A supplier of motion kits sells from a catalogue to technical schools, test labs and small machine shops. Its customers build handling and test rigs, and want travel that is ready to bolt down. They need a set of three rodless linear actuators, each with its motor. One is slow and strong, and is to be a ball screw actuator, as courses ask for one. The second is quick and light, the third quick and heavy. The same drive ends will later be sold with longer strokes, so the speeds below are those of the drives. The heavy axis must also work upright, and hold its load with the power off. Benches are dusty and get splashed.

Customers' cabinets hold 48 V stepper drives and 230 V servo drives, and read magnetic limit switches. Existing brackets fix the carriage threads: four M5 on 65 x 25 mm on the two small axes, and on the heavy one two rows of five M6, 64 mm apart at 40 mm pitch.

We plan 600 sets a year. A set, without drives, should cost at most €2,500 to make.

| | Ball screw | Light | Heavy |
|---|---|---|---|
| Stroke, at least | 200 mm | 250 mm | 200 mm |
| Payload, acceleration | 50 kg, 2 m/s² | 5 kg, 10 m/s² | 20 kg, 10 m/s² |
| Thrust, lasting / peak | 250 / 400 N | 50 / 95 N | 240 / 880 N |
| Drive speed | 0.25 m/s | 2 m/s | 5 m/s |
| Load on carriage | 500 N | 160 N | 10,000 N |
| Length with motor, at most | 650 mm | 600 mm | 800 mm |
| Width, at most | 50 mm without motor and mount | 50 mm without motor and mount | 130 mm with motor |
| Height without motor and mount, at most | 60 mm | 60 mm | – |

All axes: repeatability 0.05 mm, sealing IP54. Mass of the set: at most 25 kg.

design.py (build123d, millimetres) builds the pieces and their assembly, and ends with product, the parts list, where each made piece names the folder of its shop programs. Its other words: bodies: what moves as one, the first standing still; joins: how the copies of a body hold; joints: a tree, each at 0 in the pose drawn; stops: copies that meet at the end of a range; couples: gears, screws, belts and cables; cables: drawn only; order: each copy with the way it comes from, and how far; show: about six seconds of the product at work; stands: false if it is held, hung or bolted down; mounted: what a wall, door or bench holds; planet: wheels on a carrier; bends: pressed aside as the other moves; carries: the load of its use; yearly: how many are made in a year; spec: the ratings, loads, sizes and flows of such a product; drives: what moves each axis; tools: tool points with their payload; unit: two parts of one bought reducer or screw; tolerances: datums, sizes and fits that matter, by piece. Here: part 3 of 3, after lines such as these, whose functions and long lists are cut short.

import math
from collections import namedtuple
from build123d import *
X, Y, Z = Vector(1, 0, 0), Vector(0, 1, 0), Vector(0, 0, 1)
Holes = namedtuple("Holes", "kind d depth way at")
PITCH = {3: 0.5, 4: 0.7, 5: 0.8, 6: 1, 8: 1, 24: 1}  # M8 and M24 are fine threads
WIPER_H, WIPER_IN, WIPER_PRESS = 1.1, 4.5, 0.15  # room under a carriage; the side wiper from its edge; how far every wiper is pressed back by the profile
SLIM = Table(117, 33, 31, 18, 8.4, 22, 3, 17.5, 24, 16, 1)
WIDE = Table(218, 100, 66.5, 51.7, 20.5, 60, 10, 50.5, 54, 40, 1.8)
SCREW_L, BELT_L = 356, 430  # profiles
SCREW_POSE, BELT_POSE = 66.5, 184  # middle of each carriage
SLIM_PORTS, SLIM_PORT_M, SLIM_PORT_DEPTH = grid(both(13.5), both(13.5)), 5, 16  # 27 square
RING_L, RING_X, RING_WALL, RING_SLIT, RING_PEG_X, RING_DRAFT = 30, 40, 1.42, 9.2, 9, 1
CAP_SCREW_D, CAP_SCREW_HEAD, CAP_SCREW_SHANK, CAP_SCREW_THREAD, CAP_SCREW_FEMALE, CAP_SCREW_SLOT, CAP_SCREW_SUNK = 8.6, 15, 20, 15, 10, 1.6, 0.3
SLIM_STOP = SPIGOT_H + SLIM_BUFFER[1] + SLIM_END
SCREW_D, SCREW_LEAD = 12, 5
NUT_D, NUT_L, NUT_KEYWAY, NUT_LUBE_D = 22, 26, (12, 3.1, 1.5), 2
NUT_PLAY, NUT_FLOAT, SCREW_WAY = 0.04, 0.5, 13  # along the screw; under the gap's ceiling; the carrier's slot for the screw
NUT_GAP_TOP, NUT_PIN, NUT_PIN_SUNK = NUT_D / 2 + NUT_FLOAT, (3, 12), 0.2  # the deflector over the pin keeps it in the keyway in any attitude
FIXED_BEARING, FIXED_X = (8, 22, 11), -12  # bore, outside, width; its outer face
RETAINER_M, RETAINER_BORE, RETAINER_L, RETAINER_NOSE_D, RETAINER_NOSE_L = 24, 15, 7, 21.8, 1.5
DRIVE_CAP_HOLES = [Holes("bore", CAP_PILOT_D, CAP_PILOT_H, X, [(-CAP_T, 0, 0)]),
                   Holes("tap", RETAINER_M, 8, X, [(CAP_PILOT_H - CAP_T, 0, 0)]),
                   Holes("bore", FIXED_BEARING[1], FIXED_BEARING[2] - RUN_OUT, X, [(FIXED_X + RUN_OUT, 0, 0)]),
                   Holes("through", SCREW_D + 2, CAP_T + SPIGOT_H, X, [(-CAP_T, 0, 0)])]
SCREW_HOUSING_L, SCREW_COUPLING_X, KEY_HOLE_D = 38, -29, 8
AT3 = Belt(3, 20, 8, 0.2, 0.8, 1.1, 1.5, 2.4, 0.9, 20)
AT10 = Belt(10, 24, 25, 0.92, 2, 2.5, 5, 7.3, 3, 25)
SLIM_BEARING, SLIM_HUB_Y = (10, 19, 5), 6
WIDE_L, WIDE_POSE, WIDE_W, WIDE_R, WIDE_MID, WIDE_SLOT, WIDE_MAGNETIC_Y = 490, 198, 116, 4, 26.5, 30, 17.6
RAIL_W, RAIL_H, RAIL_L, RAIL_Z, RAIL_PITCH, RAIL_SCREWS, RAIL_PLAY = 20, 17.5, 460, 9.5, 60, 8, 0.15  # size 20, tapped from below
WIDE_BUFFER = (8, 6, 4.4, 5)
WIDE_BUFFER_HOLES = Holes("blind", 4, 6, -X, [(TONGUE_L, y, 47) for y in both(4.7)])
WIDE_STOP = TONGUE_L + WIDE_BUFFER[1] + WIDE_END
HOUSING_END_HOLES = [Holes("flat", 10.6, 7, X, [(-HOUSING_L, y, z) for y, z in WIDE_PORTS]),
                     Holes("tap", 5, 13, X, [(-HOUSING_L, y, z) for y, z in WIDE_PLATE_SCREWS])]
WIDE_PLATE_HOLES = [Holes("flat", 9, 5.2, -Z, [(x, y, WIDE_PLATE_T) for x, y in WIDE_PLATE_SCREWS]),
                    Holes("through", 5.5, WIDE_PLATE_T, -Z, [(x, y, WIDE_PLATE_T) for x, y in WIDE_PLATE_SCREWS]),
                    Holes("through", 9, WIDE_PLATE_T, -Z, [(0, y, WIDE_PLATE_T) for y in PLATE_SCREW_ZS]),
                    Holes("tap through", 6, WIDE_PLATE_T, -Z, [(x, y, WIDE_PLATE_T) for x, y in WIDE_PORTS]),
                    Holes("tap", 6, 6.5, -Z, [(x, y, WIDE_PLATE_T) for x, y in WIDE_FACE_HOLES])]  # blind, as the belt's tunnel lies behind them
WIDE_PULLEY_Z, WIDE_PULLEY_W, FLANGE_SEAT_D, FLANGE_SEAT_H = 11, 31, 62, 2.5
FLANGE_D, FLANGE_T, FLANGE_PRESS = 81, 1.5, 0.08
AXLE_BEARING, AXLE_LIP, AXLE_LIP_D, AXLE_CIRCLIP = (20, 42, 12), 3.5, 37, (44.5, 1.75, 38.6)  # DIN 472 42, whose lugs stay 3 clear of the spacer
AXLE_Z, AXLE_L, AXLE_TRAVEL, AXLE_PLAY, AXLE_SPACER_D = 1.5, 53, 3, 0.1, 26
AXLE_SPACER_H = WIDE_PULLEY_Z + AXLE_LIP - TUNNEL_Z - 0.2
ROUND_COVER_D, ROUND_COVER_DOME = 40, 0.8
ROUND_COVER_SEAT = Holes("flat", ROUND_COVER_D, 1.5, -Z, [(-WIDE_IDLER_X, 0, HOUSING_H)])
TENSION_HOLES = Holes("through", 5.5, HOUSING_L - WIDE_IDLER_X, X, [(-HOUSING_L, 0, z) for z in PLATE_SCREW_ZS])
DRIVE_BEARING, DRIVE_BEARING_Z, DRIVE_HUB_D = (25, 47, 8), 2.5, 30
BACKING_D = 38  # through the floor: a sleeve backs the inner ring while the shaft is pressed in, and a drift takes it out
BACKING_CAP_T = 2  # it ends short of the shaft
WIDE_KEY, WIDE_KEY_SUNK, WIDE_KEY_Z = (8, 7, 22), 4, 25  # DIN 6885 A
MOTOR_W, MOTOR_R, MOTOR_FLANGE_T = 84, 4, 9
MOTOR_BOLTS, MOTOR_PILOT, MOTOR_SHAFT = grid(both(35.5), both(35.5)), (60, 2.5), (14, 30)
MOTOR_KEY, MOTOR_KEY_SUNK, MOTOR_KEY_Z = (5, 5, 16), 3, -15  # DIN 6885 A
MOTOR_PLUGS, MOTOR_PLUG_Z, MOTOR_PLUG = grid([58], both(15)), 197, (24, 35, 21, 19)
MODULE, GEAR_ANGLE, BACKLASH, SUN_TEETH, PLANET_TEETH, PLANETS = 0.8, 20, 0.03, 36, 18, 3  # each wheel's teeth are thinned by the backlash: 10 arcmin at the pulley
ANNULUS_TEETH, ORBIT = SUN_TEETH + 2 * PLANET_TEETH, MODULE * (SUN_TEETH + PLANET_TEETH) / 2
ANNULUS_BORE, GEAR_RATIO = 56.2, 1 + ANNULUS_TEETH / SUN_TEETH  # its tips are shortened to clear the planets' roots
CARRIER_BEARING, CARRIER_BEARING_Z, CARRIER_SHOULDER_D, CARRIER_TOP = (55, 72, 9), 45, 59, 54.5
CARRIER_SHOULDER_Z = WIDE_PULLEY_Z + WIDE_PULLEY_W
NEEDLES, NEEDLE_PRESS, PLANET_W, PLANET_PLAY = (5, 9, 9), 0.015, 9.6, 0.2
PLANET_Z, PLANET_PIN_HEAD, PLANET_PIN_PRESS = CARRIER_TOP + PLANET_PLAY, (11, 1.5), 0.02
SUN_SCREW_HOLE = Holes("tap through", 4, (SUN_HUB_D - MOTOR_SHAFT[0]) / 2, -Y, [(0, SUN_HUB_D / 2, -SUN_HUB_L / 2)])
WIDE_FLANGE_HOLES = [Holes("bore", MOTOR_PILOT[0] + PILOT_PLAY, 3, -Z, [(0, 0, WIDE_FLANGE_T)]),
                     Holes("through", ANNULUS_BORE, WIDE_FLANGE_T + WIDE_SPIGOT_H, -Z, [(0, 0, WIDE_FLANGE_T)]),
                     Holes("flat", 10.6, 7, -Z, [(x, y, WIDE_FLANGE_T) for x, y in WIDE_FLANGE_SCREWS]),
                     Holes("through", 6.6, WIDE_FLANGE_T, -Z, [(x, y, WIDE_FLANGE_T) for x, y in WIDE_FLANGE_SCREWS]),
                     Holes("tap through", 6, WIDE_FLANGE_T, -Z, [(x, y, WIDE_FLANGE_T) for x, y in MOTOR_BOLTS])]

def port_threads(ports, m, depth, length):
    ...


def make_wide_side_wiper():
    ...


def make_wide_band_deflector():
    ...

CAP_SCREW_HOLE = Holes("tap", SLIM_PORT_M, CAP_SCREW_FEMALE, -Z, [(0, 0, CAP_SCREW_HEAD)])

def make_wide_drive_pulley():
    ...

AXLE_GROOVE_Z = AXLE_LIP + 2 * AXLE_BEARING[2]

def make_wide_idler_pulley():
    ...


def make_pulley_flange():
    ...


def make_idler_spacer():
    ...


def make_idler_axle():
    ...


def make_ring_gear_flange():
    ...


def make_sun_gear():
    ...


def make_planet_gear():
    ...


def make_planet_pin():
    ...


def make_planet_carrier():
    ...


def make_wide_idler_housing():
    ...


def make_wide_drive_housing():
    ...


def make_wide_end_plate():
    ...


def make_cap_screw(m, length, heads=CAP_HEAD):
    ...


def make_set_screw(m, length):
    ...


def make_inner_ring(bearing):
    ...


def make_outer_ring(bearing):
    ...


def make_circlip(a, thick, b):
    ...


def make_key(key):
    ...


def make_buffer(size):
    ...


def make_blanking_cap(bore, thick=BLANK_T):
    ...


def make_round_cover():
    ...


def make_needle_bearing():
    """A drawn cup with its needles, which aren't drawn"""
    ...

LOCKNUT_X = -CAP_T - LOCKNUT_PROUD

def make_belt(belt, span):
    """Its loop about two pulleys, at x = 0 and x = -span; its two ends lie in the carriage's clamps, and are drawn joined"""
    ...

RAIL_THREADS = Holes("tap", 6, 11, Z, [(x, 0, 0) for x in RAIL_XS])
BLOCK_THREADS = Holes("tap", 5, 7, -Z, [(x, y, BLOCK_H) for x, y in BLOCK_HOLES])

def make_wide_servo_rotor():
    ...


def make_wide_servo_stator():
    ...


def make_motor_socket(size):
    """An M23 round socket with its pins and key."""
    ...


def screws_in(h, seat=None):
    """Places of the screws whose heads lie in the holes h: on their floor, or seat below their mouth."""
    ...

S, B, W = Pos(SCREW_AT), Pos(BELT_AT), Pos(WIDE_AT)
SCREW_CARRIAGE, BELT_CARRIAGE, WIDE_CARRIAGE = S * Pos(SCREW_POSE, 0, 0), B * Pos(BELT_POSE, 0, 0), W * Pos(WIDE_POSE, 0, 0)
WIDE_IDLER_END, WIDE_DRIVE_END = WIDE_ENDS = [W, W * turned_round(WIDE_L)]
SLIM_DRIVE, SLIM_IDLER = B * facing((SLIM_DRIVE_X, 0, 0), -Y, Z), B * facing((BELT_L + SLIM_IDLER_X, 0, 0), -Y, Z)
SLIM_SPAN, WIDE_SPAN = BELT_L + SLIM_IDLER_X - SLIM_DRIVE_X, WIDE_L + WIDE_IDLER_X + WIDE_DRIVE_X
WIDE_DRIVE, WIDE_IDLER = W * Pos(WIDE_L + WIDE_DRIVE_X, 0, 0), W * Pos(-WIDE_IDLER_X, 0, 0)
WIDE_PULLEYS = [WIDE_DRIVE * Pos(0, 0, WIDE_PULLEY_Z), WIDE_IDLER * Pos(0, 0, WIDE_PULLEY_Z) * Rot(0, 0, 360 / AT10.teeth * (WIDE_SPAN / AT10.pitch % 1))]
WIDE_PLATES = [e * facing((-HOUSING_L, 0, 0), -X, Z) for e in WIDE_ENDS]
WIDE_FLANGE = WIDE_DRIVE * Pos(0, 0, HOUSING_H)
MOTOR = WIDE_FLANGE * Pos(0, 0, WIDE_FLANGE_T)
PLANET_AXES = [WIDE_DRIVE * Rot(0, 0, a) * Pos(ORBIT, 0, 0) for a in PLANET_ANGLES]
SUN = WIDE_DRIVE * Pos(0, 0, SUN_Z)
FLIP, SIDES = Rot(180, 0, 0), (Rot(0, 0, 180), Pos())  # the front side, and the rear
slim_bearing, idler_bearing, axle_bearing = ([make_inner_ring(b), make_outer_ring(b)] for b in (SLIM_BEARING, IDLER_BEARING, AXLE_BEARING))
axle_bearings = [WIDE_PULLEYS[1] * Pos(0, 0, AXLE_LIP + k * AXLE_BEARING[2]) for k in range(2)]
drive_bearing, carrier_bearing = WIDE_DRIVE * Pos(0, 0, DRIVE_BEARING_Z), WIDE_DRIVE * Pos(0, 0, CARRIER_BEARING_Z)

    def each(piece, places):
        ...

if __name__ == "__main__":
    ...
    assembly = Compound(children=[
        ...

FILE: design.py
        *each(make_wide_side_wiper(), [WIDE_CARRIAGE * side * Pos(0, WIDE.width / 2 - WIPER_IN, WIDE.deck) for side in SIDES]),  # Wide side wiper
        WIDE_CARRIAGE * Pos(0, 0, WIDE.floor) * make_wide_band_deflector(),  # Wide band deflector-1
        WIDE_IDLER_END * make_wide_idler_housing(),  # Wide idler housing-1
        WIDE_DRIVE_END * make_wide_drive_housing(),  # Wide drive housing-1
        *each(make_cap_screw(6, 110), [e * p for e in WIDE_ENDS for p in screws_in(HOUSING_END_HOLES[0])]),  # Wide housing screw
        *each(make_buffer(WIDE_BUFFER), [e * p for e in WIDE_ENDS for p in screws_in(WIDE_BUFFER_HOLES, 0)]),  # Wide buffer
        *each(make_wide_end_plate(), WIDE_PLATES),  # Wide end plate
        *each(make_cap_screw(5, 16), [e * p for e in WIDE_PLATES for p in screws_in(WIDE_PLATE_HOLES[0])]),  # Wide end plate screw
        WIDE_PULLEYS[0] * make_wide_drive_pulley(),  # Wide drive pulley-1
        WIDE_PULLEYS[1] * make_wide_idler_pulley(),  # Wide idler pulley-1
        *each(make_pulley_flange(), [p * Pos(0, 0, z) for p in WIDE_PULLEYS for z in (FLANGE_SEAT_H - FLANGE_T, WIDE_PULLEY_W - FLANGE_SEAT_H)]),  # Pulley flange
        WIDE_DRIVE * Pos(0, 0, WIDE_MID) * make_belt(AT10, WIDE_SPAN),  # Wide belt-1
        WIDE_IDLER * Pos(0, 0, AXLE_Z) * make_idler_axle(),  # Idler axle-1
        *each(axle_bearing[0], axle_bearings),  # Axle bearing inner ring
        *each(axle_bearing[1], axle_bearings),  # Axle bearing outer ring
        WIDE_PULLEYS[1] * Pos(0, 0, AXLE_GROOVE_Z) * make_circlip(*AXLE_CIRCLIP),  # Wide bore circlip-1
        *each(make_idler_spacer(), [WIDE_PULLEYS[1] * Pos(0, 0, z) for z in (AXLE_LIP - AXLE_SPACER_H, AXLE_GROOVE_Z)]),  # Idler spacer
        *each(make_cap_screw(5, 60), [WIDE_IDLER_END * p for p in screws_in(TENSION_HOLES, 0)]),  # Wide tension screw
        WIDE_IDLER_END * screws_in(ROUND_COVER_SEAT)[0] * make_round_cover(),  # Round cover-1
        WIDE_DRIVE * make_planet_carrier(),  # Planet carrier-1
        WIDE_DRIVE * Pos(DRIVE_BEARING[0] / 2 - WIDE_KEY_SUNK, 0, WIDE_KEY_Z) * make_key(WIDE_KEY),  # Wide key-1
        drive_bearing * make_inner_ring(DRIVE_BEARING),  # Drive bearing inner ring-1
        drive_bearing * make_outer_ring(DRIVE_BEARING),  # Drive bearing outer ring-1
        carrier_bearing * make_inner_ring(CARRIER_BEARING),  # Carrier bearing inner ring-1
        carrier_bearing * make_outer_ring(CARRIER_BEARING),  # Carrier bearing outer ring-1
        WIDE_DRIVE * make_blanking_cap(BACKING_D, BACKING_CAP_T),  # Wide blanking cap-1
        *each(make_planet_pin(), [a * Pos(0, 0, CARRIER_SHOULDER_Z) for a in PLANET_AXES]),  # Planet pin
        *each(make_planet_gear(), [a * Pos(0, 0, PLANET_Z) * Rot(0, 0, 180 / PLANET_TEETH) for a in PLANET_AXES]),  # Planet gear
        *each(make_needle_bearing(), [a * Pos(0, 0, PLANET_Z + (PLANET_W - NEEDLES[2]) / 2) for a in PLANET_AXES]),  # Planet needle bearing
        SUN * make_sun_gear(),  # Sun gear-1
        SUN * screws_in(SUN_SCREW_HOLE, 0)[0] * make_set_screw(4, SUN_SCREW_HOLE.depth),  # Sun set screw, thread lock-1
        MOTOR * Pos(MOTOR_SHAFT[0] / 2 - MOTOR_KEY_SUNK, 0, MOTOR_KEY_Z) * make_key(MOTOR_KEY),  # Motor key-1
        WIDE_FLANGE * make_ring_gear_flange(),  # Ring gear flange-1
        *each(make_cap_screw(6, 20), [WIDE_FLANGE * p for p in screws_in(WIDE_FLANGE_HOLES[2])]),  # Ring gear flange screw
        MOTOR * make_wide_servo_stator(),  # Wide servo stator-1
        MOTOR * make_wide_servo_rotor(),  # Wide servo rotor-1
        *each(make_motor_socket(MOTOR_PLUG), [MOTOR * Pos(x, y, MOTOR_PLUG_Z + MOTOR_PLUG[1]) for x, y in MOTOR_PLUGS]),  # Wide servo socket
        *each(make_cap_screw(6, 20), [MOTOR * Pos(x, y, MOTOR_FLANGE_T) for x, y in MOTOR_BOLTS]),  # Wide servo screw
    ])


# ================================================================ the product
def copies(name, *numbers):
    """copies("Pin", 4): Pin-1 to Pin-4; copies("Pin", 3, 4): Pin-3 and Pin-4."""
    return [f"{name}-{k}" for k in range(numbers[0] if len(numbers) == 2 else 1, numbers[-1] + 1)]


def made(name, material, finish, **more):
    return {name: {"folder": name.lower().replace(" ", "_"), "material": material, "finish": finish, **more}}


def bought(what, *names, **more):
    return {name: {"bought": what, **more} for name in names}


def threads(*sets):
    return [{"male": False, "d": h.d, "pitch": PITCH[h.d], "from": list(p), "to": list(Vector(p) + h.way * h.depth)} for h in sets for p in h.at]


def male(d, z0, z1):
    return [{"male": True, "d": d, "pitch": PITCH[d], "from": [0, 0, z0], "to": [0, 0, z1]}]


def bearing(name, what, inner=None, outer=None):
    return {f"{name} {ring} ring": {"bought": what, **({"material": "bearing steel 100Cr6", "finish": "steel", "grams": grams} if grams else {})}
            for ring, grams in (("inner", inner), ("outer", outer))}


def rings(name, k):
    return [f"{name} inner ring-{k}", f"{name} outer ring-{k}"]


def put(names, way=None, travel=30):
    return {"put": [names] if isinstance(names, str) else names, **({"from": list(way), "travel": travel} if way else {})}


def motor_screws(name, way, side, length):
    """They go into the motor's corners from the side, and then along the axis."""
    return [{"put": copies(name, k, k + 1), "path": [list(way * (length + 2)), list(side * s)]} for k, s in ((1, -40), (3, 40))]


def group(name, *steps):
    return {"group": name, "steps": list(steps)}


def wound(name):
    return {"put": [name], "in_place": "wound"}


def point(place, *p):
    return [round(c, 3) for c in (place * Pos(*p)).position]


def slim_carriage_steps(k):
    """Rings, magnet, deflector and side wipers of the first or second slim carriage."""
    return [put(copies("Support ring", 4 * k - 3, 4 * k - 2), -Y), put(copies("Support ring", 4 * k - 1, 4 * k), Y), put(f"Sensing magnet-{k}", Y),
            put(f"Slim band deflector-{k}", Z), put(copies("Slim side wiper", 2 * k - 1, 2 * k), X, 120)]


def band_steps(unit, size, k, way, length):
    """The band is laid over the deflector, shut in by cover and caps, and clamped; k counts the carriages of that size."""
    a, b, n = 2 * k - 1, 2 * k, 4 * k
    caps = [step for c in (a, b) for step in (group(f"{size} cap {c}", put(f"{size} carriage cap-{c}"), put(f"{size} end wiper-{c}", -Z)), put(f"@{size} cap {c}", Z))]
    return [put(f"{unit} cover band-1", Z), put(f"{size} carriage cover-{k}", way, length), *caps,
            put(copies(f"{size} carriage cap screw", n - 3, n - 2), -X), put(copies(f"{size} carriage cap screw", n - 1, n), X),
            put(copies(f"{size} band clamp", a, b), Z), put(copies(f"{size} band screw", n - 3, n), Z)]


def carriage_copies(size, k):
    pairs = [copies(f"{size} {name}", 2 * k - 1, 2 * k) for name in ("side wiper", "end wiper", "carriage cap")]
    return [*sum(pairs, []), *copies(f"{size} carriage cap screw", 4 * k - 3, 4 * k), f"{size} carriage cover-{k}", f"{size} band deflector-{k}"]


def pressed(host, *names):
    return [[name, host, "press"] for name in names]


def slide(name, carriage, pose, length, stop, z):
    return {"name": f"{name} slide", "type": "slide", "on": "frame", "moves": f"{name} carriage", "at": point(carriage, 0, 0, z), "axis": [1, 0, 0], "range": [stop - pose, length - stop - pose]}


def shaft(name, at, axis, on="frame"):
    return {"name": name, "type": "hinge", "on": on, "moves": name, "at": at, "axis": list(axis)}


EXTRUDED, PLATE = "aluminium 6063-T6", "aluminium 6061-T6"
BRIGHT, BLACK, ZINC = "aluminium", "black anodised", "zinc steel"
STEEL = {"material": "steel C45", "finish": "steel"}
STEPPER_NAME = "stepper motor NEMA 23, 48 V 4.2 A, 1.2 N m"
SERVO_NAME = "servo motor 230 V 350 W with resolver and PTC thermistor, 1.1 N m rated, 4 N m peak"
MOTOR_NAME = "servo motor 230 V 1100 W with resolver, PTC thermistor and 24 V brake 5 N m, 3.6 N m rated, 12 N m peak"
BALL_SCREW_NAME, GUIDE_NAME = "rolled ball screw 12x5 with machined ends and a nut whose length is ground to h7", "profile rail guide size 20 with two ball blocks"
SLIDES = [slide("screw", SCREW_CARRIAGE, SCREW_POSE, SCREW_L, SLIM_STOP, 0), slide("belt", BELT_CARRIAGE, BELT_POSE, BELT_L, SLIM_STOP, 0),
          slide("wide", WIDE_CARRIAGE, WIDE_POSE, WIDE_L, WIDE_STOP, RAIL_Z + RAIL_H)]
SLIDE_STOPS = [("Screw carrier-1", "Slim buffer-1", "Slim buffer-3"), ("Belt carrier-1", "Slim buffer-5", "Slim buffer-7"), ("Wide carriage-1", "Wide buffer-1", "Wide buffer-3")]
STEPPER_COPIES = ["Stepper flange-1", "Stepper stator-1", "Stepper rear cover-1", "Stepper rotor-1"]
SLIM_TENSION_SCREW, SUN_SCREW, WIDE_CLAMP_SCREW = "Slim tension screw, thread lock", "Sun set screw, thread lock", "Wide belt clamp screw, thread lock"
PLANET_NUMBERS = range(1, PLANETS + 1)

product = {
    "name": "OSP-E rodless linear actuators: ball screw axis, belt axis and guided belt axis",
    "yearly": 600,
    "pieces": {
        **made("Screw profile", EXTRUDED, BRIGHT, threads=threads(*port_threads(SLIM_PORTS, SLIM_PORT_M, SLIM_PORT_DEPTH, SCREW_L))),
        **made("Belt profile", EXTRUDED, BRIGHT, threads=threads(*port_threads(SLIM_PORTS, SLIM_PORT_M, SLIM_PORT_DEPTH, BELT_L))),
        **{k: v for name in ("Wide profile", "Screw carrier", "Belt carrier", "Wide carriage") for k, v in made(name, EXTRUDED, BRIGHT).items()},
        **{k: v for unit in ("Screw", "Belt", "Wide") for k, v in made(f"{unit} groove strip", "PVC", "#f5b814 plastic").items()},
        **{k: v for unit in ("Screw", "Belt", "Wide") for k, v in made(f"{unit} cover band", "stainless spring steel 301", "stainless steel", flexible=True).items()},
        **{k: v for size in ("Slim", "Wide") for piece, material, finish in (
            ("band clamp", "stainless steel 304", "stainless steel"), ("carriage cap", "PA6-GF30", "black plastic"), ("carriage cover", "PVC", "black plastic"),
            ("side wiper", "TPU", "black plastic"), ("end wiper", "felt", "dark grey felt"), ("band deflector", "acetal (POM)", "white plastic"), ("end plate", PLATE, BLACK),
            ("drive pulley", PLATE, BRIGHT), ("idler pulley", PLATE, BRIGHT)) for k, v in made(f"{size} {piece}", material, finish).items()},
        **made("Support ring", "acetal (POM)", "white plastic"),  # it runs in grease
        **made("End cap screw", "free-cutting steel 11SMnPb30", "zinc steel", threads=male(SLIM_PORT_M, -CAP_SCREW_SHANK, CAP_SCREW_THREAD - CAP_SCREW_SHANK) + threads(CAP_SCREW_HOLE)),
        **made("Screw drive cap", PLATE, BLACK, threads=threads(DRIVE_CAP_HOLES[1])),
        **made("Bearing retainer", "free-cutting steel 11SMnPb30", "blackened steel", threads=male(RETAINER_M, RETAINER_NOSE_L, RETAINER_L)),
        **{k: v for name in ("Screw end cap", "Idler cap", "Slim drive housing", "Screw coupling housing", "Belt coupling housing", "Stepper plate", "Slim servo plate") for k, v in made(name, PLATE, BLACK).items()},
        **made("Wide idler housing", EXTRUDED, BLACK), **made("Wide drive housing", EXTRUDED, BLACK),
        **{k: v for name in ("Fixed belt clamp", "Tension belt clamp", "Slim pulley flange", "Pulley flange") for k, v in made(name, PLATE, "aluminium").items()},
        **made("Wide belt clamp", "stainless steel 304", "stainless steel"), **made("Slim drive shaft", "stainless steel 303", "stainless steel"),
        **made("Idler axle", "steel C45", "blackened steel"), **made("Idler spacer", "free-cutting steel 11SMnPb30", "blackened steel"),
        **made("Ring gear flange", "alloy steel 42CrMo4", "blackened steel"), **made("Planet carrier", "alloy steel 42CrMo4", "blackened steel"),
        **made("Sun gear", "case-hardening steel 16MnCr5", "steel"), **made("Planet gear", "case-hardening steel 16MnCr5", "steel"), **made("Planet pin", "bearing steel 100Cr6", "steel"),

        **{f"{unit} magnetic strip": {"bought": f"magnetic rubber strip 2 x 1.5 x {length}", "material": "rubber NBR", "finish": "black rubber", "grams": round(length / 95)}
           for unit, length in (("Screw", SCREW_L), ("Belt", BELT_L), ("Wide", WIDE_L))},
        **bought("MAGNET 6x3", "Sensing magnet"),
        **bought("polyurethane stem buffer 5 x 5, 90 Shore A", "Slim buffer", material="TPU", finish="black rubber"),
        **bought("polyurethane stem buffer 8 x 6, 90 Shore A", "Wide buffer", material="TPU", finish="black rubber"),
        **bought("drive-in funnel grease nipple 4", "Grease nipple", material="steel C45", finish=ZINC),
        **bought("oval blanking plug 20 x 5", "Window plug", material="rubber NBR", finish="black rubber"),
        **{name: {"bought": f"blanking cap {d}", "material": "TPE", "finish": "black plastic"}
           for name, d in (("Round cover", ROUND_COVER_D), ("Wide blanking cap", BACKING_D), ("Slim blanking cap", SLIM_BEARING[1]), ("Key hole plug", KEY_HOLE_D))},
        **bought("ORING 3x1.5", "Grease port ring"),
        **bought(BALL_SCREW_NAME, "Ball screw", **STEEL, grams=300, threads=male(FIXED_BEARING[0], LOCKNUT_X, FIXED_X)),
        **bought(BALL_SCREW_NAME, "Ball nut", **STEEL, grams=50),
        **bought("precision locknut M8x1", "Locknut", **STEEL, grams=7, threads=threads(Holes("tap through", FIXED_BEARING[0], FIXED_X - LOCKNUT_X, Z, [(0, 0, 0)]))),
        **bearing("Fixed bearing", "double-row angular contact ball bearing 30/8-2RS 8x22x11", 6, 14), **bearing("Floating bearing", "BEARING 686"),
        **bearing("Slim bearing", "BEARING 6800"), **bearing("Idler bearing", "BEARING 624"), **bearing("Axle bearing", "BEARING 6004"),  # the 624s and 6004s have C3 play, for their tight seats
        **bearing("Drive bearing", "ball bearing 16005-2RS 25x47x8", 21, 39), **bearing("Carrier bearing", "ball bearing 6811-2RS 55x72x9", 31, 52),
        **bought("drawn cup needle bearing HK0509 5x9x9", "Planet needle bearing", material="bearing steel 100Cr6", finish="steel", grams=2),
        **bought("jaw coupling 20x30 with clamp hubs, bores 6 and 6.35, 5 N m", "Screw coupling", material=PLATE, finish="aluminium", grams=19),
        **bought("jaw coupling 20x30 with clamp hubs, bores 10 and 9, 5 N m", "Belt coupling", material=PLATE, finish="aluminium", grams=17),
        **bought("circlip for bores JV 19x1", "Slim bore circlip", material="spring steel", finish="blackened steel", flexible=True),
        **bought("circlip DIN 472 42x1.75", "Wide bore circlip", material="spring steel", finish="blackened steel", flexible=True),
        **bought("parallel key DIN 6885 A 3x3x8", "Slim key", **STEEL), **bought("parallel key DIN 6885 A 8x7x22", "Wide key", **STEEL),
        **bought("parallel key DIN 6885 A 5x5x16", "Motor key", **STEEL),
        **bought("hardened dowel pin 4x30, ground h6", "Idler pin", material="bearing steel 100Cr6", finish="steel"),
        **bought("ISO2338 3x20", "Belt clamp pin"), **bought("ISO2338 3x12", "Nut pin"), **bought("ISO7089 M4", "Idler washer"),
        **bought("toothed belt 8 AT3, 3 mm pitch, polyurethane with steel cords", "Slim belt", material="TPU", finish="#d9d6c8 plastic", grams=18),
        **bought("toothed belt 25 AT10, polyurethane with steel cords", "Wide belt", material="TPU", finish="#d9d6c8 plastic", grams=210),
        **bought(GUIDE_NAME, "Guide rail", **STEEL, grams=1050, threads=threads(RAIL_THREADS)),
        **bought(GUIDE_NAME, "Runner block", **STEEL, grams=330, threads=threads(BLOCK_THREADS)),
        **bought(STEPPER_NAME, "Stepper flange", material=PLATE, finish="aluminium", grams=50), **bought(STEPPER_NAME, "Stepper rear cover", material=PLATE, finish="aluminium", grams=70),
        **bought(STEPPER_NAME, "Stepper stator", material="steel C45", finish="black paint", grams=950), **bought(STEPPER_NAME, "Stepper rotor", **STEEL, grams=330),
        **bought(SERVO_NAME, "Slim servo stator", material=PLATE, finish="#3c3a40 paint", grams=1850), **bought(SERVO_NAME, "Slim servo rotor", **STEEL, grams=480),
        **bought(SERVO_NAME, "Slim servo socket", material="brass C360", finish="nickel", grams=25),
        **bought(MOTOR_NAME, "Wide servo stator", material=PLATE, finish="#2c2e2d paint", grams=2900), **bought(MOTOR_NAME, "Wide servo rotor", **STEEL, grams=1100),
        **bought(MOTOR_NAME, "Wide servo socket", material="brass C360", finish="nickel", grams=35),
        **bought("ISO10642 M3x6", "Slim band screw", finish=ZINC), **bought("ISO10642 M3x10", "Wide band screw", finish=ZINC),
        **bought("ISO10642 M3x10", "Slim carriage cap screw"), **bought("ISO10642 M4x10", "Wide carriage cap screw", finish=ZINC),
        **bought("ISO7380 M4x16", WIDE_CLAMP_SCREW), **bought("ISO4026 M4x5", SUN_SCREW),
        **bought("ISO4762 M4x12", "Stepper screw", "Slim end plate screw", finish=ZINC), **bought("ISO4762 M4x55", SLIM_TENSION_SCREW),
        **bought("low-head cap screw DIN 7984 M5x10", "Block screw", material="alloy steel 42CrMo4", finish="blackened steel", threads=male(5, -10, 0)), **bought("ISO4762 M5x16", "Wide end plate screw", finish=ZINC),
        **bought("ISO4762 M5x20", "Slim servo screw", finish=ZINC), **bought("ISO4762 M5x50", "Stepper plate screw"),
        **bought("ISO4762 M5x60", "Slim servo plate screw", "Slim housing screw", "Wide tension screw"), **bought("ISO4762 M6x12", "Rail screw"),
        **bought("ISO4762 M6x20", "Ring gear flange screw", "Wide servo screw", finish=ZINC), **bought("ISO4762 M6x110", "Wide housing screw"),
    },
    "bodies": {
        "frame": ["Wide profile-1", "Screw profile-1", "Belt profile-1"],
        "screw carriage": ["Screw carrier-1", "Ball nut-1", "Nut pin-1", *copies("Support ring", 4), "Sensing magnet-1", *carriage_copies("Slim", 1)],
        "screw spindle": ["Ball screw-1", "Fixed bearing inner ring-1", "Floating bearing inner ring-1", "Locknut-1", "Screw coupling-1", "Stepper rotor-1"],
        "belt carriage": ["Belt carrier-1", "Fixed belt clamp-1", "Tension belt clamp-1", f"{SLIM_TENSION_SCREW}-1", *copies("Belt clamp pin", 2), *copies("Support ring", 5, 8),
                          "Sensing magnet-2", *carriage_copies("Slim", 2)],
        "belt drive": ["Slim drive shaft-1", "Slim drive pulley-1", *copies("Slim pulley flange", 2), "Slim key-1", *copies("Slim bearing inner ring", 2), "Belt coupling-1", "Slim servo rotor-1"],
        "belt idler": ["Slim idler pulley-1", *copies("Slim pulley flange", 3, 4), *copies("Idler bearing outer ring", 2)],
        "wide carriage": ["Wide carriage-1", *copies("Runner block", 2), *copies("Block screw", 8), *copies("Grease port ring", 2), *copies("Grease nipple", 2, 3),
                          *copies("Wide belt clamp", 2), *copies(WIDE_CLAMP_SCREW, 8), "Sensing magnet-3", *carriage_copies("Wide", 1)],
        "wide drive": ["Planet carrier-1", "Wide drive pulley-1", *copies("Pulley flange", 2), "Wide key-1", "Drive bearing inner ring-1", "Carrier bearing inner ring-1", *copies("Planet pin", PLANETS)],
        **{f"planet {k}": [f"Planet gear-{k}", f"Planet needle bearing-{k}"] for k in PLANET_NUMBERS},
        "wide motor": ["Wide servo rotor-1", "Sun gear-1", "Motor key-1", f"{SUN_SCREW}-1"],
        "wide idler": ["Wide idler pulley-1", *copies("Pulley flange", 3, 4), *copies("Axle bearing outer ring", 2), "Wide bore circlip-1"],
    },
    # Thread locker, which is no join of its own here, also goes on the wide tension screws, the block screws and the retainer
    "joins": [
        *[[strip, f"{unit} profile-1", "glue"] for unit in ("Screw", "Belt", "Wide") for strip in copies(f"{unit} magnetic strip", 2)],
        *[[f"{unit} groove strip-1", f"{unit} profile-1", "glue"] for unit in ("Screw", "Belt", "Wide")],
        *[[magnet, host, "glue"] for magnet, host in zip(copies("Sensing magnet", 3), ("Screw carrier-1", "Belt carrier-1", "Wide belt clamp-1"))],
        *[[felt, cap, "glue"] for size, n in (("Slim", 4), ("Wide", 2)) for felt, cap in zip(copies(f"{size} end wiper", n), copies(f"{size} carriage cap", n))],
        *[[buffer, host, "press"] for k, host in enumerate(("Screw drive cap-1", "Screw end cap-1", "Slim drive housing-1", "Idler cap-1")) for buffer in copies("Slim buffer", 2 * k + 1, 2 * k + 2)],
        *pressed("Screw carrier-1", *copies("Support ring", 4), "Slim band deflector-1", "Nut pin-1"), *pressed("Screw profile-1", "Window plug-1"),
        *pressed("Ball screw-1", "Floating bearing inner ring-1"), *pressed("Screw coupling housing-1", *copies("Key hole plug", 2)),
        ["Screw coupling-1", "Ball screw-1", "clamp"], ["Screw coupling-1", "Stepper rotor-1", "clamp"],
        *pressed("Belt carrier-1", *copies("Support ring", 5, 8), "Slim band deflector-2", *copies("Belt clamp pin", 2)), *pressed("Belt profile-1", "Grease nipple-1", "Window plug-2"),
        *pressed("Slim drive shaft-1", *copies("Slim bearing inner ring", 2), "Slim key-1"), *pressed("Slim drive pulley-1", *copies("Slim pulley flange", 2)),
        *pressed("Slim idler pulley-1", *copies("Idler bearing outer ring", 2), *copies("Slim pulley flange", 3, 4)), *pressed("Idler cap-1", "Idler pin-1"),
        *pressed("Slim drive housing-1", "Slim blanking cap-1"), *pressed("Belt coupling housing-1", *copies("Key hole plug", 3, 4)),
        *[[clip, "Slim drive housing-1", "snap"] for clip in copies("Slim bore circlip", 2)],
        ["Belt coupling-1", "Slim drive shaft-1", "clamp"], ["Belt coupling-1", "Slim servo rotor-1", "clamp"],
        *pressed("Wide carriage-1", "Wide band deflector-1", *copies("Grease nipple", 2, 3)),
        *pressed("Wide idler housing-1", *copies("Wide buffer", 2), "Round cover-1"), *pressed("Wide drive housing-1", *copies("Wide buffer", 3, 4), "Wide blanking cap-1"),
        *pressed("Wide idler pulley-1", *copies("Pulley flange", 3, 4), *copies("Axle bearing outer ring", 2)), ["Wide bore circlip-1", "Wide idler pulley-1", "snap"],
        *pressed("Wide drive pulley-1", *copies("Pulley flange", 2)), *pressed("Wide servo rotor-1", "Motor key-1"),
        *pressed("Planet carrier-1", "Drive bearing inner ring-1", "Carrier bearing inner ring-1", "Wide key-1", *copies("Planet pin", PLANETS)),
        *[[f"Planet needle bearing-{k}", f"Planet gear-{k}", "press"] for k in PLANET_NUMBERS],
    ],
    "joints": [*SLIDES, shaft("screw spindle", point(S, FIXED_X, 0, 0), X), shaft("belt drive", point(SLIM_DRIVE, 0, 0, 0), -Y), shaft("belt idler", point(SLIM_IDLER, 0, 0, 0), -Y),
               shaft("wide drive", point(WIDE_DRIVE, 0, 0, WIDE_MID), Z), shaft("wide idler", point(WIDE_IDLER, 0, 0, WIDE_MID), Z), shaft("wide motor", point(MOTOR, 0, 0, 0), Z),
               *[shaft(f"planet {k}", point(at, 0, 0, PLANET_Z + PLANET_W / 2), Z, "wide drive") for k, at in zip(PLANET_NUMBERS, PLANET_AXES)]],
    "stops": [{"joint": joint["name"], "at": at, "between": [carrier, buffer]} for joint, (carrier, *buffers) in zip(SLIDES, SLIDE_STOPS) for at, buffer in zip(joint["range"], buffers)],

    # Pretension: 145 N in the slim belt, by the screw between its clamps; 900 N in the wide belt, by the two screws in the idler's axle.
    "couples": [
        {"follows": "screw spindle", "drive": "screw slide", "ratio": -360 / SCREW_LEAD, "between": ["Ball screw-1", "Ball nut-1"], "unit": True},
        {"follows": "belt drive", "drive": "belt slide", "ratio": -360 / (AT3.teeth * AT3.pitch), "between": ["Slim drive pulley-1", "Fixed belt clamp-1"], "belt": "Slim belt-1"},
        {"follows": "belt idler", "drive": "belt slide", "ratio": -360 / (AT3.teeth * AT3.pitch), "between": ["Slim idler pulley-1", "Tension belt clamp-1"], "belt": "Slim belt-1"},
        {"follows": "wide drive", "drive": "wide slide", "ratio": -360 / (AT10.teeth * AT10.pitch), "between": ["Wide drive pulley-1", "Wide carriage-1"], "belt": "Wide belt-1"},
        {"follows": "wide idler", "drive": "wide drive", "between": ["Wide idler pulley-1", "Wide drive pulley-1"], "belt": "Wide belt-1"},
        *[{"follows": f"planet {k}", "drive": "wide drive", "ratio": -ANNULUS_TEETH / PLANET_TEETH, "between": [f"Planet gear-{k}", "Ring gear flange-1"], "planet": True} for k in PLANET_NUMBERS],
        {"follows": "wide motor", "drive": "wide drive", "ratio": GEAR_RATIO, "between": ["Sun gear-1", "Planet gear-1"], "planet": True},
    ],
    # The deflector lifts the band, and the caps with their felts lay it down again.
    "bends": [[f"{unit} cover band-1", piece] for unit, size, k in (("Screw", "Slim", 1), ("Belt", "Slim", 2), ("Wide", "Wide", 1))
              for piece in (f"{size} band deflector-{k}", *copies(f"{size} carriage cap", 2 * k - 1, 2 * k), *copies(f"{size} end wiper", 2 * k - 1, 2 * k))],
    # Supply: the drives and the emergency stop stand in a cabinet, and their cables plug into the motors.
    #   48 V, 4.2 A: stepper driver -> the stepper's windings, by the socket on its rear cover
    #   230 V, 2 A (8 A peak): servo drive -> the slim servo's power socket; its resolver by the second socket
    #   230 V, 5 A (18 A peak): servo drive -> the wide servo's power socket, with 24 V, 0.5 A for its brake; its resolver by the second socket
    #   24 V, 0.1 A: each drive's inputs <- a home switch and two normally closed limit switches, by their own 5 m leads. They are accessories, which the
    #     machine's builder clamps into the open rear dovetail where his stroke needs them; the carriage's magnet gives them 5 mT or more.
    #   The fuses are the cabinet's; the servos' cases are earthed by their power plugs, and their thermistors trip the drives.
    "cables": [],
    # The wide unit's are what 3.6 and 12 N m give through 3 : 1 at 97 % on a pulley of 38.2 radius, less 30 N of drag; 5 m/s is 3750 rpm, and the brake holds 390 N.
    "drives": [{"joint": "screw slide", "by": ["Stepper stator-1", "Stepper rotor-1"], "rated": 250, "peak": 400, "speed": 250},
               {"joint": "belt slide", "by": ["Slim servo stator-1", "Slim servo rotor-1"], "rated": 50, "peak": 95, "speed": 2000},
               {"joint": "wide slide", "by": ["Wide servo stator-1", "Wide servo rotor-1"], "rated": 240, "peak": 880, "speed": 5000, "brake": True}],
    # Payloads are what the motors speed up at 2, 10 and 10 m/s2; the guides' own ratings follow them.
    "tools": [{"on": "Screw carrier-1", "at": point(SCREW_CARRIAGE, 0, 0, SLIM.top), "payload_kg": 50},
              {"on": "Belt carrier-1", "at": point(BELT_CARRIAGE, 0, 0, SLIM.top), "payload_kg": 5},
              {"on": "Wide carriage-1", "at": point(WIDE_CARRIAGE, 0, 0, WIDE.top), "payload_kg": 20}],
    "carries": [{"on": ["Screw carrier-1"], "newtons": 500}, {"on": ["Belt carrier-1"], "newtons": 160}, {"on": ["Wide carriage-1"], "newtons": 10000}],
    "tolerances": {"Support ring": {"datums": [[0, SLIM.neck, SLIM.ramp - 1]], "features": [{"at": [0, SLIM.neck + RING_WALL, SLIM.ramp - 1], "place": 0.08}]},
                   "Screw carrier": {"datums": [[-(NUT_L + NUT_PLAY) / 2, 0, NUT_GAP_TOP - 2]], "features": [{"at": [(NUT_L + NUT_PLAY) / 2, 0, NUT_GAP_TOP - 2], "place": NUT_PLAY / 2}]},
                   "together": [["Belt carrier", "Fixed belt clamp"]]},
    # Each belt is wound round its two loose pulleys and closed in its carriage on the bench. That loop slides into the profile, the housings go over the pulleys, and the shafts go in last.
    "order": [
        # wide unit
        put("Wide profile-1"), put(copies("Wide magnetic strip", 2), Z), put("Wide groove strip-1", -Y),
        group("wide idler pulley", put("Wide idler pulley-1"), put("Pulley flange-3", -Z), put("Pulley flange-4", Z), put(rings("Axle bearing", 1), Z, 40), put(rings("Axle bearing", 2), Z),
              put("Wide bore circlip-1", Z)),
        group("wide drive pulley", put("Wide drive pulley-1"), put("Pulley flange-1", -Z), put("Pulley flange-2", Z)),
        group("wide loop", put(["Guide rail-1", *copies("Runner block", 2)]), put(copies("Grease port ring", 2), Z), put("Wide carriage-1", Z, 60), put(copies("Block screw", 8), Z, 40),
              put(copies("Grease nipple", 2, 3), Y), put("Wide band deflector-1", Z), put(copies("Wide side wiper", 2), X, 220),
              put("@wide idler pulley", -X), put("@wide drive pulley", X), wound("Wide belt-1"), put(copies("Wide belt clamp", 2), Y), put(copies(WIDE_CLAMP_SCREW, 8), Y), put("Sensing magnet-3", Y)),
        put("@wide loop", X, WIDE_L + 100), put(copies("Rail screw", RAIL_SCREWS), -Z), put("Idler spacer-1", -Z), put("Idler spacer-2", Z),
        group("wide idler end", put("Wide idler housing-1"), put(copies("Wide buffer", 2), X)), put("@wide idler end", -X, 110), put(copies("Wide housing screw", 4), -X, 120),
        group("wide drive end", put("Wide drive housing-1"), put(copies("Wide buffer", 3, 4), -X), put(rings("Drive bearing", 1), Z, 60)),
        put("@wide drive end", X, 110), put(copies("Wide housing screw", 5, 8), X, 120),
        *[group(f"planet {k}", put(f"Planet gear-{k}"), put(f"Planet needle bearing-{k}", Z)) for k in PLANET_NUMBERS],
        group("planet carrier", put("Planet carrier-1"), put("Wide key-1", X), put(rings("Carrier bearing", 1), Z), *[put(f"@planet {k}", Z) for k in PLANET_NUMBERS], put(copies("Planet pin", PLANETS), Z)),
        put("@planet carrier", Z, 70), put("Wide blanking cap-1", -Z), put("Idler axle-1", Z, 70), put(copies("Wide tension screw", 2), -X, 70), put("Round cover-1", Z),
        put("Wide end plate-1", -X), put(copies("Wide end plate screw", 4), -X), put("Wide end plate-2", X), put(copies("Wide end plate screw", 5, 8), X),
        *band_steps("Wide", "Wide", 1, -X, 220), put("Ring gear flange-1", Z), put(copies("Ring gear flange screw", 4), Z),
        group("wide motor", put(["Wide servo stator-1", "Wide servo rotor-1", *copies("Wide servo socket", 2)]), put("Motor key-1", X), put("Sun gear-1", -Z), put(f"{SUN_SCREW}-1", Y)),
        put("@wide motor", Z, 50), *motor_screws("Wide servo screw", Z, X, 20),
        # screw unit
        put("Screw profile-1", Z, 60), put(copies("Screw magnetic strip", 2), Z), put("Screw groove strip-1", -Y),
        group("screw carriage", put("Screw carrier-1"), put("Nut pin-1", Z), put(["Ball screw-1", "Ball nut-1"], -Z), *slim_carriage_steps(1)),
        put("@screw carriage", -X, SCREW_L + 20), put(rings("Floating bearing", 1), X), put("Window plug-1", Y),
        group("screw end cap", put("Screw end cap-1"), put(copies("Slim buffer", 3, 4), -X)), put("@screw end cap", X), put(copies("End cap screw", 5, 8), X, 45),
        group("screw drive cap", put("Screw drive cap-1"), put(copies("Slim buffer", 2), X), put(rings("Fixed bearing", 1), -X), put("Bearing retainer-1", -X)),
        put("@screw drive cap", -X, 60), put(copies("End cap screw", 4), -X, 45), put("Locknut-1", -X, 40), *band_steps("Screw", "Slim", 1, X, 120),
        put("Screw coupling-1", -X), put("Screw coupling housing-1", -X, 50), put("Stepper plate-1", -X), put(copies("Stepper plate screw", 4), -X, 60),
        put(STEPPER_COPIES, -X), *motor_screws("Stepper screw", -X, -Y, 12), put(copies("Key hole plug", 2), Z),
        # slim belt unit
        put("Belt profile-1", Z, 60), put(copies("Belt magnetic strip", 2), Z), put("Belt groove strip-1", -Y), put("Grease nipple-1", Y),
        group("slim drive pulley", put("Slim drive pulley-1"), put("Slim pulley flange-1", -Y), put("Slim pulley flange-2", Y)),
        group("slim idler", put("Slim idler pulley-1"), put("Slim pulley flange-3", -Y), put("Slim pulley flange-4", Y), put(rings("Idler bearing", 1), Y), put(rings("Idler bearing", 2), -Y)),
        group("slim loop", put("Fixed belt clamp-1"), put("Tension belt clamp-1", X), put(f"{SLIM_TENSION_SCREW}-1", X, 60), put("@slim drive pulley", -X), put("@slim idler", X), wound("Slim belt-1"),
              {"put": ["Belt carrier-1"], "path": [list(X * SLIM.length), list(Z * 30)]}, put(copies("Belt clamp pin", 2), -Y), *slim_carriage_steps(2)),
        put("@slim loop", X, BELT_L + 40), put("Idler washer-1", -Y), put("Idler washer-2", Y),
        group("idler cap", put("Idler cap-1"), put(copies("Slim buffer", 7, 8), -X)), put("@idler cap", X), put(copies("End cap screw", 9, 12), X, 45), put("Idler pin-1", Y, 45),
        group("slim drive end", put("Slim drive housing-1"), put(copies("Slim buffer", 5, 6), X)), put("@slim drive end", -X, 45), put(copies("Slim housing screw", 4), -X, 70),
        group("slim drive shaft", put("Slim drive shaft-1"), put(rings("Slim bearing", 1), -Y, 40), put("Slim key-1", X)),
        put("@slim drive shaft", -Y, 45), put("Slim bore circlip-1", -Y, 45), put(rings("Slim bearing", 2), Y), put("Slim bore circlip-2", Y), put("Slim blanking cap-1", Y),
        put("Window plug-2", Y), put("Slim end plate-1", -X), put(copies("Slim end plate screw", 2), -X), *band_steps("Belt", "Slim", 2, X, 120),
        put("Belt coupling housing-1", -Y, 40), put("Belt coupling-1", -Y, 45), put("Slim servo plate-1", -Y), put(copies("Slim servo plate screw", 2), -Y, 70),
        put(["Slim servo stator-1", "Slim servo rotor-1", *copies("Slim servo socket", 2)], -Y, 40), *motor_screws("Slim servo screw", -Y, X, 20),
        put("Key hole plug-3", Z), put("Key hole plug-4", -Z, 10),
    ],
    "show": [{"move": {"screw slide": 100, "belt slide": 170, "wide slide": 155}, "seconds": 1.5}, {"move": {"screw slide": 210, "belt slide": -110, "wide slide": -65}, "seconds": 1.8},
             {"move": {"screw slide": 100, "belt slide": 170, "wide slide": 155}, "seconds": 1.8}, {"move": {"screw slide": 0, "belt slide": 0, "wide slide": 0}, "seconds": 1.4}],
    "stands": False,
    "mounted": ["Wide profile-1", "Screw profile-1", "Belt profile-1"],
    "spec": {"grams": 21460, "ip": 54},
}
